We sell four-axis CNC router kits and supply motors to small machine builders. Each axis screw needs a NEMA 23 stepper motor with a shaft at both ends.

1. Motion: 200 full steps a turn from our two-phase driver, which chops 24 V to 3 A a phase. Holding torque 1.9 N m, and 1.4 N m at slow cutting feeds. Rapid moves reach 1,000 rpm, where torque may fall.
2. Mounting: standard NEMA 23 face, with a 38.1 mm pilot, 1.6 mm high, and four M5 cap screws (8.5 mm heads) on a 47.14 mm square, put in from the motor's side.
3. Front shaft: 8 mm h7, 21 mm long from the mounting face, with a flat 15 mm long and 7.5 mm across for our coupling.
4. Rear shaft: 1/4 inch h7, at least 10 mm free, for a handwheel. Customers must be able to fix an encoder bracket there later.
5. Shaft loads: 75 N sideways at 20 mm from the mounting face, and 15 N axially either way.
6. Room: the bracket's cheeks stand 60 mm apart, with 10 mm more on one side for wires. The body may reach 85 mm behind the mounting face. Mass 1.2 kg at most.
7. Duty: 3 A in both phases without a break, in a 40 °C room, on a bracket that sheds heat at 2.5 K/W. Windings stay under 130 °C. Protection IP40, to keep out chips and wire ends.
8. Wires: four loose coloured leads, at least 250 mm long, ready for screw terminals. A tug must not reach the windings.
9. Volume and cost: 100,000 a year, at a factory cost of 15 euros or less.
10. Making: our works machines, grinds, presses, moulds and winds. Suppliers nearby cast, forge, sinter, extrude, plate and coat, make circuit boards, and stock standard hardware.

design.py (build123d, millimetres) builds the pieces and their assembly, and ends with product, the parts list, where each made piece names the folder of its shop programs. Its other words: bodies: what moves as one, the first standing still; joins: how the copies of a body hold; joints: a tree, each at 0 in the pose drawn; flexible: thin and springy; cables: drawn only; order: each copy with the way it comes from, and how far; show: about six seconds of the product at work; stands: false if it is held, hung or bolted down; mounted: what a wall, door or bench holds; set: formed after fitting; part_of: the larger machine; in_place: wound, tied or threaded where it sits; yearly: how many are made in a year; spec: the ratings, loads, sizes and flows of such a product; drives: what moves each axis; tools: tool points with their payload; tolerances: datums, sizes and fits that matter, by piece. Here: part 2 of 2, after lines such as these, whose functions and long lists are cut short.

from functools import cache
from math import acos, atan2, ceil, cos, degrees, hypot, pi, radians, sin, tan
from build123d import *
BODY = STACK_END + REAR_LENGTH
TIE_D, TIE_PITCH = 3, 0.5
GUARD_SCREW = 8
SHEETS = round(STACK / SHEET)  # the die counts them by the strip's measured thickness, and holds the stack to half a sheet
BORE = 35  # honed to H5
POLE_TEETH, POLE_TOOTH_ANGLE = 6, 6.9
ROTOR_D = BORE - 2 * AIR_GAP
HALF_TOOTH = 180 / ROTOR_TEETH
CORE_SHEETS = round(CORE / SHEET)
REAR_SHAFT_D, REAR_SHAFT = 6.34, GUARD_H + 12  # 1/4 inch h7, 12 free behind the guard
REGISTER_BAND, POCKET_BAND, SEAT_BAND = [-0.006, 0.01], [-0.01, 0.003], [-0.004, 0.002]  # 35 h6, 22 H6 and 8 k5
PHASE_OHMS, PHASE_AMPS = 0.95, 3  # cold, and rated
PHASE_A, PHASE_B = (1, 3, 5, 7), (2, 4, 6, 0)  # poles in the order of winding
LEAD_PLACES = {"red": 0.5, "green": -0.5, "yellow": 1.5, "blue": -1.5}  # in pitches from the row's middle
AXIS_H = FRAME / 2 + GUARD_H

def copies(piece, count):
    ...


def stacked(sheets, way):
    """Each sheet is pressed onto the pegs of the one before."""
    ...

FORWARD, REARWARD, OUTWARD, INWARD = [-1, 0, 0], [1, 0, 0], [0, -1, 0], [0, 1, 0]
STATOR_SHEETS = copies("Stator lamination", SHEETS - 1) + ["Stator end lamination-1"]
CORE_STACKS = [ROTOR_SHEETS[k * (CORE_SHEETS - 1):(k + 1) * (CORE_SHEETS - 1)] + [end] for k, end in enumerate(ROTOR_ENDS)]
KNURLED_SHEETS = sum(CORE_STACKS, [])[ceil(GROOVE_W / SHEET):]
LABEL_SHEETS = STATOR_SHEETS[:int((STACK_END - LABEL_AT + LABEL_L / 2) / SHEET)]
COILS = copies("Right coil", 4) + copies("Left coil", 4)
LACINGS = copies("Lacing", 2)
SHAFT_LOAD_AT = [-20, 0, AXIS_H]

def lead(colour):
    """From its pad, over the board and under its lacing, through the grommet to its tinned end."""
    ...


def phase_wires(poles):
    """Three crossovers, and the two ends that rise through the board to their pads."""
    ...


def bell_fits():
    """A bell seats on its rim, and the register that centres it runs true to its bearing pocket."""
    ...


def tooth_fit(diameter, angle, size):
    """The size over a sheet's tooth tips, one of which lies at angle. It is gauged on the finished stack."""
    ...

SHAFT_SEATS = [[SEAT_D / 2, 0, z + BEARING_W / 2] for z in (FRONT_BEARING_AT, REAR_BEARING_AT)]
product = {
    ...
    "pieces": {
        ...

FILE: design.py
        "Guard screw": {"bought": "cross-recessed pan head screw M3 x 8 with locking patch, head to JIS B 1111", "finish": "zinc steel", "material": "steel", "grams": 0.7,
                        "threads": [{"male": True, "d": TIE_D, "pitch": TIE_PITCH, "from": [0, 0, 0], "to": [0, 0, -GUARD_SCREW]}]},
    },
    "bodies": {
        "stator": ["Front bell-1", "Rear bell-1"],
        "rotor": ["Shaft-1", *sum(CORE_STACKS, []), *copies("Ring magnet", 2), "Core washer-1", *copies("Bearing inner ring", 2)],
    },
    "joins": [
        # The pegs only keep a stack together until the tie screws or the knurl hold it. The die's 0.02 of grip is drawn, but stamped size on size
        *[[a, b, "press"] for sheets in (STATOR_SHEETS, *CORE_STACKS) for a, b in zip(sheets, sheets[1:])],
        *[[sheet, "Shaft-1", "press"] for sheet in KNURLED_SHEETS],
        *[[f"Ring magnet-{k + 1}", sheet, "glue"] for k in range(2) for sheet in (CORE_STACKS[2 * k][-1], CORE_STACKS[2 * k + 1][0])],
        *[[ring, "Shaft-1", "press"] for ring in copies("Bearing inner ring", 2)],
        ["Rear former-1", "Link board-1", "stake"],
        *[[lacing_copy, "Link board-1", "tie"] for lacing_copy in LACINGS],
        *[["Label-1", under, "glue"] for under in ("Rear bell-1", *LABEL_SHEETS)],
    ],
    # The coils bind the formers to the stack, the tie screws clamp the stack between the bells, and the wave washer preloads both bearings.
    "joints": [{"name": "shaft", "type": "hinge", "on": "stator", "moves": "rotor", "at": [0, 0, AXIS_H], "axis": FORWARD}],
    # The peak is the holding torque with 3 A in both phases; the rated torque is that of slow running, and falls off toward the top speed of 1,000 rpm.
    "drives": [{"joint": "shaft", "by": [STATOR_SHEETS[2 * SHEETS // 3], CORE_STACKS[1][CORE_SHEETS // 4]], "rated": 1.4, "peak": 1.9, "speed": 6000, "brake": False}],
    "tools": [{"on": "Shaft-1", "at": SHAFT_LOAD_AT, "payload_kg": 7.5}],
    # Supply: two H-bridges of an outside stepper driver, chopped from 24 V to 3 A a phase; the machine's stop button cuts that supply.
    # Phase A: red lead, pad J1, track, J5, the coils of poles 1, 3, 5 and 7 in series, J6, track, J2, green lead.
    # Phase B: yellow lead, pad J3, track, J7, the coils of poles 2, 4, 6 and 0 in series, J8, track, J4, blue lead.
    # Each phase is one unbroken wire, drawn as four coils and the cables between them
    # The motor has no brake, encoder, sensor or fan, and its leads end tinned for the driver's screw terminals.
    "cables": [*sum((lead(colour) for colour in LEAD_PLACES), []), *phase_wires(PHASE_A), *phase_wires(PHASE_B)],
    "order": [
        *[{"group": f"core {k + 1}", "steps": stacked(sheets, REARWARD)} for k, sheets in enumerate(CORE_STACKS)],
        # The press nest clocks each core by blades in its tooth gaps; the blades for the south cores stand half a tooth on.
        {"group": "rotor", "steps": [
            {"put": ["Shaft-1"]},
            *[{"put": [part], "from": REARWARD, "travel": BODY + REAR_SHAFT}
              for part in ("@core 1", "Ring magnet-1", "@core 2", "Core washer-1", "@core 3", "Ring magnet-2", "@core 4")],
            {"put": ["Bearing inner ring-2", "Bearing outer ring-2"], "from": REARWARD, "travel": 30},
            {"put": ["Bearing inner ring-1", "Bearing outer ring-1"], "from": FORWARD, "travel": 40},
        ]},
        # The leads are soldered into the board and laced down before it goes on.
        {"group": "board", "steps": [{"put": ["Link board-1"]}, *[{"put": [lacing_copy], "in_place": "tied"} for lacing_copy in LACINGS]]},
        # The winding is varnished and cured, and the bore honed, before the board goes on.
        {"group": "stator", "steps": [
            *stacked(STATOR_SHEETS, FORWARD),
            {"put": ["Front former-1"], "from": FORWARD, "travel": 35},
            {"put": ["Rear former-1"], "from": REARWARD, "travel": 35},
            *[{"put": [coil_copy], "in_place": "wound"} for coil_copy in COILS],
            {"put": ["@board"], "from": REARWARD, "travel": 10},
            {"put": ["Grommet-1"], "from": OUTWARD, "travel": 10},  # slid along the four leads
        ]},
        {"put": ["Rear bell-1"]},
        {"put": ["Insulating ring-1"], "from": FORWARD, "travel": 15},
        {"put": ["Wave washer-1"], "from": FORWARD, "travel": 15},
        {"put": ["@stator"], "from": FORWARD, "travel": 15},
        {"put": ["@rotor"], "from": FORWARD, "travel": 96},
        {"put": ["Front bell-1"], "from": FORWARD, "travel": 40},
        {"put": copies("Tie screw", 4), "from": FORWARD, "travel": 80},
        # The magnets go in dead and must end up opposed, south to south. The closed motor takes two shots in the magnetising yoke, each over
        # one magnet, and is turned end for end between them. The back EMF is then tested: with both magnets the same way round it cancels.
        {"put": ["Label-1"], "from": [0, 0, 1], "travel": 10},
        # The guard is packed with the motor, and goes on once the M5 cap screws hold it to its bracket.
        {"put": ["Guard-1"], "from": REARWARD, "travel": 100},
        {"put": copies("Guard screw", 2), "from": REARWARD, "travel": 20},
    ],
    "show": [
        *[{"move": {"shaft": 90 * k}, "seconds": 0.6} for k in range(1, 5)],
        {"move": {"shaft": 1080}, "seconds": 1.6, "steady": True},
        {"move": {"shaft": 0}, "seconds": 2},
    ],
    # Bore, registers, pockets, bearing seats and rotor together keep the air gap open all round.
    "tolerances": {
        "Front bell": bell_fits(),
        "Rear bell": bell_fits(),
        **{piece: tooth_fit(BORE, POLE_TOOTH_ANGLE / 2, "H5") for piece in ("Stator lamination", "Stator end lamination")},
        **{piece: tooth_fit(ROTOR_D, HALF_TOOTH, "h5") for piece in ("Rotor lamination", "Rotor end lamination", "Rotor leading lamination")},
        "Shaft": {"features": [{"at": seat, "size": SEAT_BAND} for seat in SHAFT_SEATS]},
    },
    "stands": False, "mounted": ["Front bell-1"], "part_of": "CNC machine",
    "spec": {
        "grams": 1090, "volts": 24, "watts": round(2 * PHASE_OHMS * PHASE_AMPS ** 2), "ip": 40,
        "mates": [["Front bell-1", "NEMA 23"]],
        "loads": [{"on": "Shaft-1", "newtons": 75, "way": [0, 0, -1], "at": SHAFT_LOAD_AT}, {"on": "Shaft-1", "newtons": 15, "way": REARWARD, "at": SHAFT_LOAD_AT},
                  {"joint": "shaft", "newton_metres": 1.9}],
    },
}
